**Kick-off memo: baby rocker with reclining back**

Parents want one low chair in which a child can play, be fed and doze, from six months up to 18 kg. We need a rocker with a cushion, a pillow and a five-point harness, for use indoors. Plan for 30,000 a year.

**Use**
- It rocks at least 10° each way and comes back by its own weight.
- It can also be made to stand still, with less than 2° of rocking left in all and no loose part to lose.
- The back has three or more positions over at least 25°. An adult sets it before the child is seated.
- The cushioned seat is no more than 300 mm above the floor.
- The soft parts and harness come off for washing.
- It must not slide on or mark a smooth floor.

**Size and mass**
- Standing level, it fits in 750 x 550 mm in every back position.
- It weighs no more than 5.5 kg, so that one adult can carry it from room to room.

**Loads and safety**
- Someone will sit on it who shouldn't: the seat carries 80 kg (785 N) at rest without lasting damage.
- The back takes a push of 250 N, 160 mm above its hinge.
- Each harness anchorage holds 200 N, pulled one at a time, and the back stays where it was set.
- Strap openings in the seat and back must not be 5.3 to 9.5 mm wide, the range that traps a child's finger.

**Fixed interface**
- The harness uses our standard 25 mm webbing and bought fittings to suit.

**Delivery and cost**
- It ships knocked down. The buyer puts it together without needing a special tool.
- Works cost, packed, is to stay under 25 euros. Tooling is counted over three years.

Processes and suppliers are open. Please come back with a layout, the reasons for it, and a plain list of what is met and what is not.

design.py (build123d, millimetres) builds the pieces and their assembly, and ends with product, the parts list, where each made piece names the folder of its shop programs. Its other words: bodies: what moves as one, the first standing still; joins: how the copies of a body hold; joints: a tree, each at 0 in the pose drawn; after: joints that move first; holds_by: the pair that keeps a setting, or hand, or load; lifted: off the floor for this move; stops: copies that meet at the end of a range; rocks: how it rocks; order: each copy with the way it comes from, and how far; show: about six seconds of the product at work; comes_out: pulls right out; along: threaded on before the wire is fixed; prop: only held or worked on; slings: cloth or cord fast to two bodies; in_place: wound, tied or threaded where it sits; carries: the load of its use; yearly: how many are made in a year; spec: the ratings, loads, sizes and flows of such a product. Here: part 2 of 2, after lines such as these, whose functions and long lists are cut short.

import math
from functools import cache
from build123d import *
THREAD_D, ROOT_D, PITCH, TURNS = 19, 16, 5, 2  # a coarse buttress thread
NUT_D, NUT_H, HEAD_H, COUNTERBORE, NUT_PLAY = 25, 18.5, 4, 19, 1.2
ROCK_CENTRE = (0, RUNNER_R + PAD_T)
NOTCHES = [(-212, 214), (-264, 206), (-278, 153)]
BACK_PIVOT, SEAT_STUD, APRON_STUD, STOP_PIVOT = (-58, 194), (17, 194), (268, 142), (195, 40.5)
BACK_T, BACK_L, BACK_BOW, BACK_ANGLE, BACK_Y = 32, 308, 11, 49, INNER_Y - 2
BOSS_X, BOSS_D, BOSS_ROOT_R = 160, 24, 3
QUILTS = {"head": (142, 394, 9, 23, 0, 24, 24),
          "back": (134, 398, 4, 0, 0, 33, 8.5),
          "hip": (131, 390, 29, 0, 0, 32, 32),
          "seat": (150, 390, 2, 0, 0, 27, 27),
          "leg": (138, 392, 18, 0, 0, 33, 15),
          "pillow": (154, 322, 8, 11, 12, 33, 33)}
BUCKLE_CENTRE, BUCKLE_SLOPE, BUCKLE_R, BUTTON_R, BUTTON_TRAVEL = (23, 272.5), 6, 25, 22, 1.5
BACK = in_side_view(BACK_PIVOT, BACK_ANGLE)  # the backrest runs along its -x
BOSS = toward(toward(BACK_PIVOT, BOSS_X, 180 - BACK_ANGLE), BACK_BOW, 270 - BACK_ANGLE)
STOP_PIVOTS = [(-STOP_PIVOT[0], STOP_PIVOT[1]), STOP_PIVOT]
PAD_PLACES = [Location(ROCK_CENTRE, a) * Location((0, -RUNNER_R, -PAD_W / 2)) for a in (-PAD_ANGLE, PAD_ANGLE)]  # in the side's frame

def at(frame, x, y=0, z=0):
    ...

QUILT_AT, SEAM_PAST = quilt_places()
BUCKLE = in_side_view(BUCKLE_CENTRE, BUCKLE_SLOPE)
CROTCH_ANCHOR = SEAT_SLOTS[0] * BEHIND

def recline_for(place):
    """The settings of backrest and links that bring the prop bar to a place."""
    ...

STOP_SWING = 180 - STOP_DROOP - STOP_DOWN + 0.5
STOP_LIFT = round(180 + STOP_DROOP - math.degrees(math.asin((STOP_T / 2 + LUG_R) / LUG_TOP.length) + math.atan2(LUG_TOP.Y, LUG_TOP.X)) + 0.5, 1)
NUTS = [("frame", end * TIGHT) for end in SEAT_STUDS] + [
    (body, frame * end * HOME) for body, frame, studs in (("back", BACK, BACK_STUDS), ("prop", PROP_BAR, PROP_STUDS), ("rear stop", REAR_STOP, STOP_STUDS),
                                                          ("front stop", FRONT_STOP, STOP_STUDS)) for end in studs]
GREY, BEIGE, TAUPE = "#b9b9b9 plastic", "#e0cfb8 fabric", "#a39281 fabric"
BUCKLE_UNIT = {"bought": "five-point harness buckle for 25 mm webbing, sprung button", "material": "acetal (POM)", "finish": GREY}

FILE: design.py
COVERS = {"head": ("Head panel-1", "Head panel-2"), "back": ("Back panel-1", "Back lining-1"), "hip": ("Hip panel-1", "Hip panel-2"),
          "seat": ("Seat panel-1", "Seat panel-2"), "leg": ("Leg panel-1", "Leg lining-1"), "pillow": ("Pillow panel-1", "Pillow panel-2")}
BUCKLE_PARTS = ["Buckle-1", "Buckle button-1", "Right tongue-1", "Left tongue-1"]

FITTINGS_ON = {"Waist strap-1": ["Slider-1", "Anchor plate-1"], "Waist strap-2": ["Slider-2", "Anchor plate-2"], "Crotch strap-1": ["Anchor plate-5"],
               "Right shoulder strap-1": ["Slider-3", "Anchor plate-3"], "Left shoulder strap-1": ["Slider-4", "Anchor plate-4"]}


def made(name, material, finish, **more):
    return {name: {"folder": name.lower().replace(" ", "_").replace("-", "_"), "material": material, "finish": finish, **more}}


def copies(name, *numbers):
    return [f"{name}-{n}" for n in numbers]


def filled(name):
    return [*COVERS[name], f"{name.capitalize()} foam-1"]


def across_at(point):
    return {"at": [point[0], 0, point[1]], "axis": [0, 1, 0]}


def sewn_up(name):
    """The steps that close a pad round its foam, and lay it on the chair."""
    face, lining, foam = filled(name)
    up = list(QUILT_AT[name].z_axis.direction)
    return [{"group": name, "steps": [{"put": [lining]}, {"put": [foam], "from": up, "travel": 70}, {"put": [face], "from": up, "travel": 70}]},
            {"put": [f"@{name}"], "from": up, "travel": 90}]


def with_pads(side):
    """The steps that push a side's pads in from below."""
    return [{"put": [side]}, *[{"put": [pad], "from": [-up.X, 0, -up.Y], "travel": 20} for pad, up in zip(PADS[side], (p.y_axis.direction for p in PAD_PLACES))]]


def screwed_on(*numbers):
    return [{"put": [f"Cap nut-{n}"], "from": list(NUTS[n - 1][1].z_axis.direction), "travel": NUT_H + 2, "lead": PITCH, "at": list(NUTS[n - 1][1].position)} for n in numbers]


PADS = {"Right side-1": copies("Anti-slip pad", 1, 2), "Left side-1": copies("Anti-slip pad", 3, 4)}
RIGHT, LEFT = {"from": [0, -1, 0], "travel": 60}, {"from": [0, 1, 0], "travel": 60}
RECLINED = recline_for(NOTCHES[2])

product = {
    "name": "Child's rocking lounger",
    "yearly": 30000,
    "pieces": {
        **made("Right side", "HDPE", GREY), **made("Left side", "HDPE", GREY), **made("Link", "HDPE", GREY),
        **made("Seat", "HDPE", GREY), **made("Backrest", "HDPE", GREY), **made("Prop bar", "HDPE", GREY), **made("Stop bar", "HDPE", GREY),
        **made("Cap nut", "PP", GREY), **made("Anti-slip pad", "TPE", "grey rubber"), **made("Friction washer", "foam", "grey foam"),
        **{k: v for name in QUILTS for k, v in made(f"{name.capitalize()} foam", "foam", "#e0cfb8 foam").items()},
        **{k: v for pair in COVERS.values() for copy in pair for k, v in made(copy[:-2], "fabric", BEIGE).items()},
        **made("Cushion tie", "fabric", BEIGE), **made("Crotch strap", "fabric", BEIGE), **made("Crotch pad", "fabric", BEIGE), **made("Pillow strap", "fabric", TAUPE),
        **made("Waist strap", "fabric", TAUPE), **made("Right shoulder strap", "fabric", TAUPE), **made("Left shoulder strap", "fabric", TAUPE),
        "Slider": {"bought": "three-bar slider for 25 mm webbing", "material": "acetal (POM)", "finish": "#8f9092 plastic"},
        "Anchor plate": {"bought": "harness retainer plate 50 x 26 for 25 mm webbing", "material": "acetal (POM)", "finish": "#8f9092 plastic"},
        "Ladder lock": {"bought": "ladder lock for 25 mm webbing", "material": "acetal (POM)", "finish": "#8f9092 plastic"},
        **{copy[:-2]: BUCKLE_UNIT for copy in BUCKLE_PARTS},
    },
    "bodies": {
        "frame": ["Right side-1", "Left side-1", "Seat-1"],
        "back": ["Backrest-1", *filled("head"), *filled("back"), *filled("pillow"), *copies("Pillow strap", 1, 2), *copies("Slider", 3, 4), *copies("Anchor plate", 3, 4),
                 "Right shoulder strap-1", "Left shoulder strap-1"],
        "prop": ["Prop bar-1", *copies("Link", 1, 2)],
        "rear stop": ["Stop bar-1"],
        "front stop": ["Stop bar-2"],
        "button": ["Buckle button-1"],
        **{f"nut {n}": [f"Cap nut-{n}"] for n in range(1, len(NUTS) + 1)},
    },
    "joins": [
        *[[pad, side, "snap"] for side, pads in PADS.items() for pad in pads],
        *[[*pair, "sew"] for pair in COVERS.values()],
        *[[COVERS[a][0], COVERS[b][0], "sew"] for a, b in (("head", "back"), ("hip", "seat"), ("seat", "leg"))],
        ["Hip panel-1", "Back panel-1", "sew"], ["Hip panel-2", "Back panel-1", "sew"], ["Hip panel-2", "Seat panel-2", "sew"],
        *[[f"Pillow strap-{n}", panel, "sew"] for n in (1, 2) for panel in ("Pillow panel-2", "Head panel-2")],
        ["Cushion tie-1", "Leg lining-1", "sew"], ["Cushion tie-1", "Seat-1", "tie"],  # back-to-back hook-and-loop tape, wound round the rail onto itself
        ["Crotch strap-1", "Leg panel-1", "sew"], ["Crotch pad-1", "Crotch strap-1", "sew"],
        # tacked in its buttonholes, the shoulder straps also hold the head pad to the backrest
        ["Right shoulder strap-1", "Head panel-1", "sew"], ["Left shoulder strap-1", "Head panel-1", "sew"],
        # webbing that is looped round a bar and bar-tacked
        *[[strap, fitting, "sew"] for strap, fittings in FITTINGS_ON.items() for fitting in fittings], ["Crotch strap-1", "Buckle-1", "sew"],
        *[[f"Waist strap-{n}", f"Ladder lock-{n}", "tie"] for n in (1, 2)],  # laced round the bar, and held by friction
    ],
    "joints": [
        {"name": "recline", "type": "hinge", "on": "frame", "moves": "back", **across_at(BACK_PIVOT), "range": [RECLINED["recline"], 38],
         "after": {"prop": 45}, "holds_by": ["Prop bar-1", "Right side-1"]},
        {"name": "prop", "type": "hinge", "on": "back", "moves": "prop", **across_at(BOSS), "range": [-25.5, 85],
         "after": {"recline": 22.6}, "holds_by": ["Prop bar-1", "Right side-1"]},
        {"name": "rear stop", "type": "hinge", "on": "frame", "moves": "rear stop", **across_at(STOP_PIVOTS[0]), "range": [-STOP_LIFT, STOP_SWING],
         "holds_by": ["Friction washer-1", "Stop bar-1"], "lifted": True},
        {"name": "front stop", "type": "hinge", "on": "frame", "moves": "front stop", **across_at(STOP_PIVOTS[1]), "range": [-STOP_SWING, STOP_LIFT],
         "holds_by": ["Friction washer-3", "Stop bar-2"], "lifted": True},
        {"name": "button", "type": "slide", "on": "frame", "moves": "button", "at": list(BUCKLE.position), "axis": list(-BUCKLE.z_axis.direction),
         "range": [0, BUTTON_TRAVEL], "holds_by": ["Buckle button-1", "Buckle-1"]},
        *[{"name": f"nut {n}", "type": "screw", "on": body, "moves": f"nut {n}", "at": list(place.position), "axis": list(place.z_axis.direction),
           "pitch": PITCH, "range": [0, 360 * (TURNS + 1)], "comes_out": True} for n, (body, place) in enumerate(NUTS, 1)],
    ],
    "stops": [{"joint": joint, "at": way * angle, "between": [bar, "Right side-1"]}
              for joint, bar, way in (("rear stop", "Stop bar-1", 1), ("front stop", "Stop bar-2", -1)) for angle in (-STOP_LIFT, STOP_SWING)],
    "slings": [[copy, "frame", "back"] for copy in (*COVERS["hip"], "Right shoulder strap-1", "Left shoulder strap-1")],
    "rocks": {"axis": [0, 1, 0], "centre": [0, 0, ROCK_CENTRE[1]], "range": [-14, 14]},
    "order": [
        *with_pads("Right side-1"),
        *[step for bar, right, left in ((1, 1, 2), (2, 3, 4)) for step in (
            {"group": f"stop {bar}", "steps": [{"put": [f"Stop bar-{bar}"]}, {"put": [f"Friction washer-{right}"], **RIGHT}, {"put": [f"Friction washer-{left}"], **LEFT}]},
            {"put": [f"@stop {bar}"], **LEFT})],
        {"put": ["Seat-1", "Backrest-1", "Prop bar-1"], **LEFT},
        {"group": "left side", "steps": with_pads("Left side-1")}, {"put": ["@left side"], **LEFT},
        *screwed_on(1, 2, 3, 4, 5, 6, 11, 12, 13, 14),
        {"put": ["Link-1"], **RIGHT}, {"put": ["Link-2"], **LEFT},
        *screwed_on(7, 8, 9, 10),
        # cushion and harness are sewn as one in the factory, and the anchors are passed edgewise through their slots
        *[step for name in ("hip", "seat", "leg", "back", "head") for step in sewn_up(name)],
        {"put": ["Cushion tie-1"], "in_place": "tied"},
        {"put": BUCKLE_PARTS, "from": [0, 0, 1], "travel": 40},
        {"put": list(FITTINGS_ON), "in_place": "threaded"},
        {"put": ["Crotch pad-1"], "from": [0, 0, 1], "travel": 40},
        *[{"put": fittings, "along": strap} for strap, fittings in FITTINGS_ON.items()],
        *[{"put": [f"Ladder lock-{n}"], "along": f"Waist strap-{n}"} for n in (1, 2)],
        *sewn_up("pillow"),
        {"put": copies("Pillow strap", 1, 2), "in_place": "wound"},
    ],
    "show": [{"move": {"rock": 10}, "seconds": 0.6}, {"move": {"rock": -10}, "seconds": 1}, {"move": {"rock": 0}, "seconds": 0.6},
             *[{"move": recline_for(place), "seconds": 0.3} for place in ((-276, 240), (-308, 242), (-312, 186), (-285, 175), NOTCHES[2])],
             {"move": {"rock": -9}, "seconds": 0.6}, {"move": {"rock": 0}, "seconds": 0.6},
             {"move": {"rear stop": STOP_SWING, "front stop": -STOP_SWING, "button": BUTTON_TRAVEL}, "seconds": 0.8}],
    "carries": [{"on": ["Seat-1"], "newtons": 785}],
    "spec": {"size": [654, 473, None], "grams": 4660,
             "loads": [{"on": "Backrest-1", "newtons": 250, "way": list(-BACK.z_axis.direction), "at": list(at(BACK, -BOSS_X, 0, BACK_T / 2 - BACK_BOW))},
                       {"on": "Seat-1", "newtons": 200, "way": [0, 0, 1], "at": list(CROTCH_ANCHOR.position)}]},
}
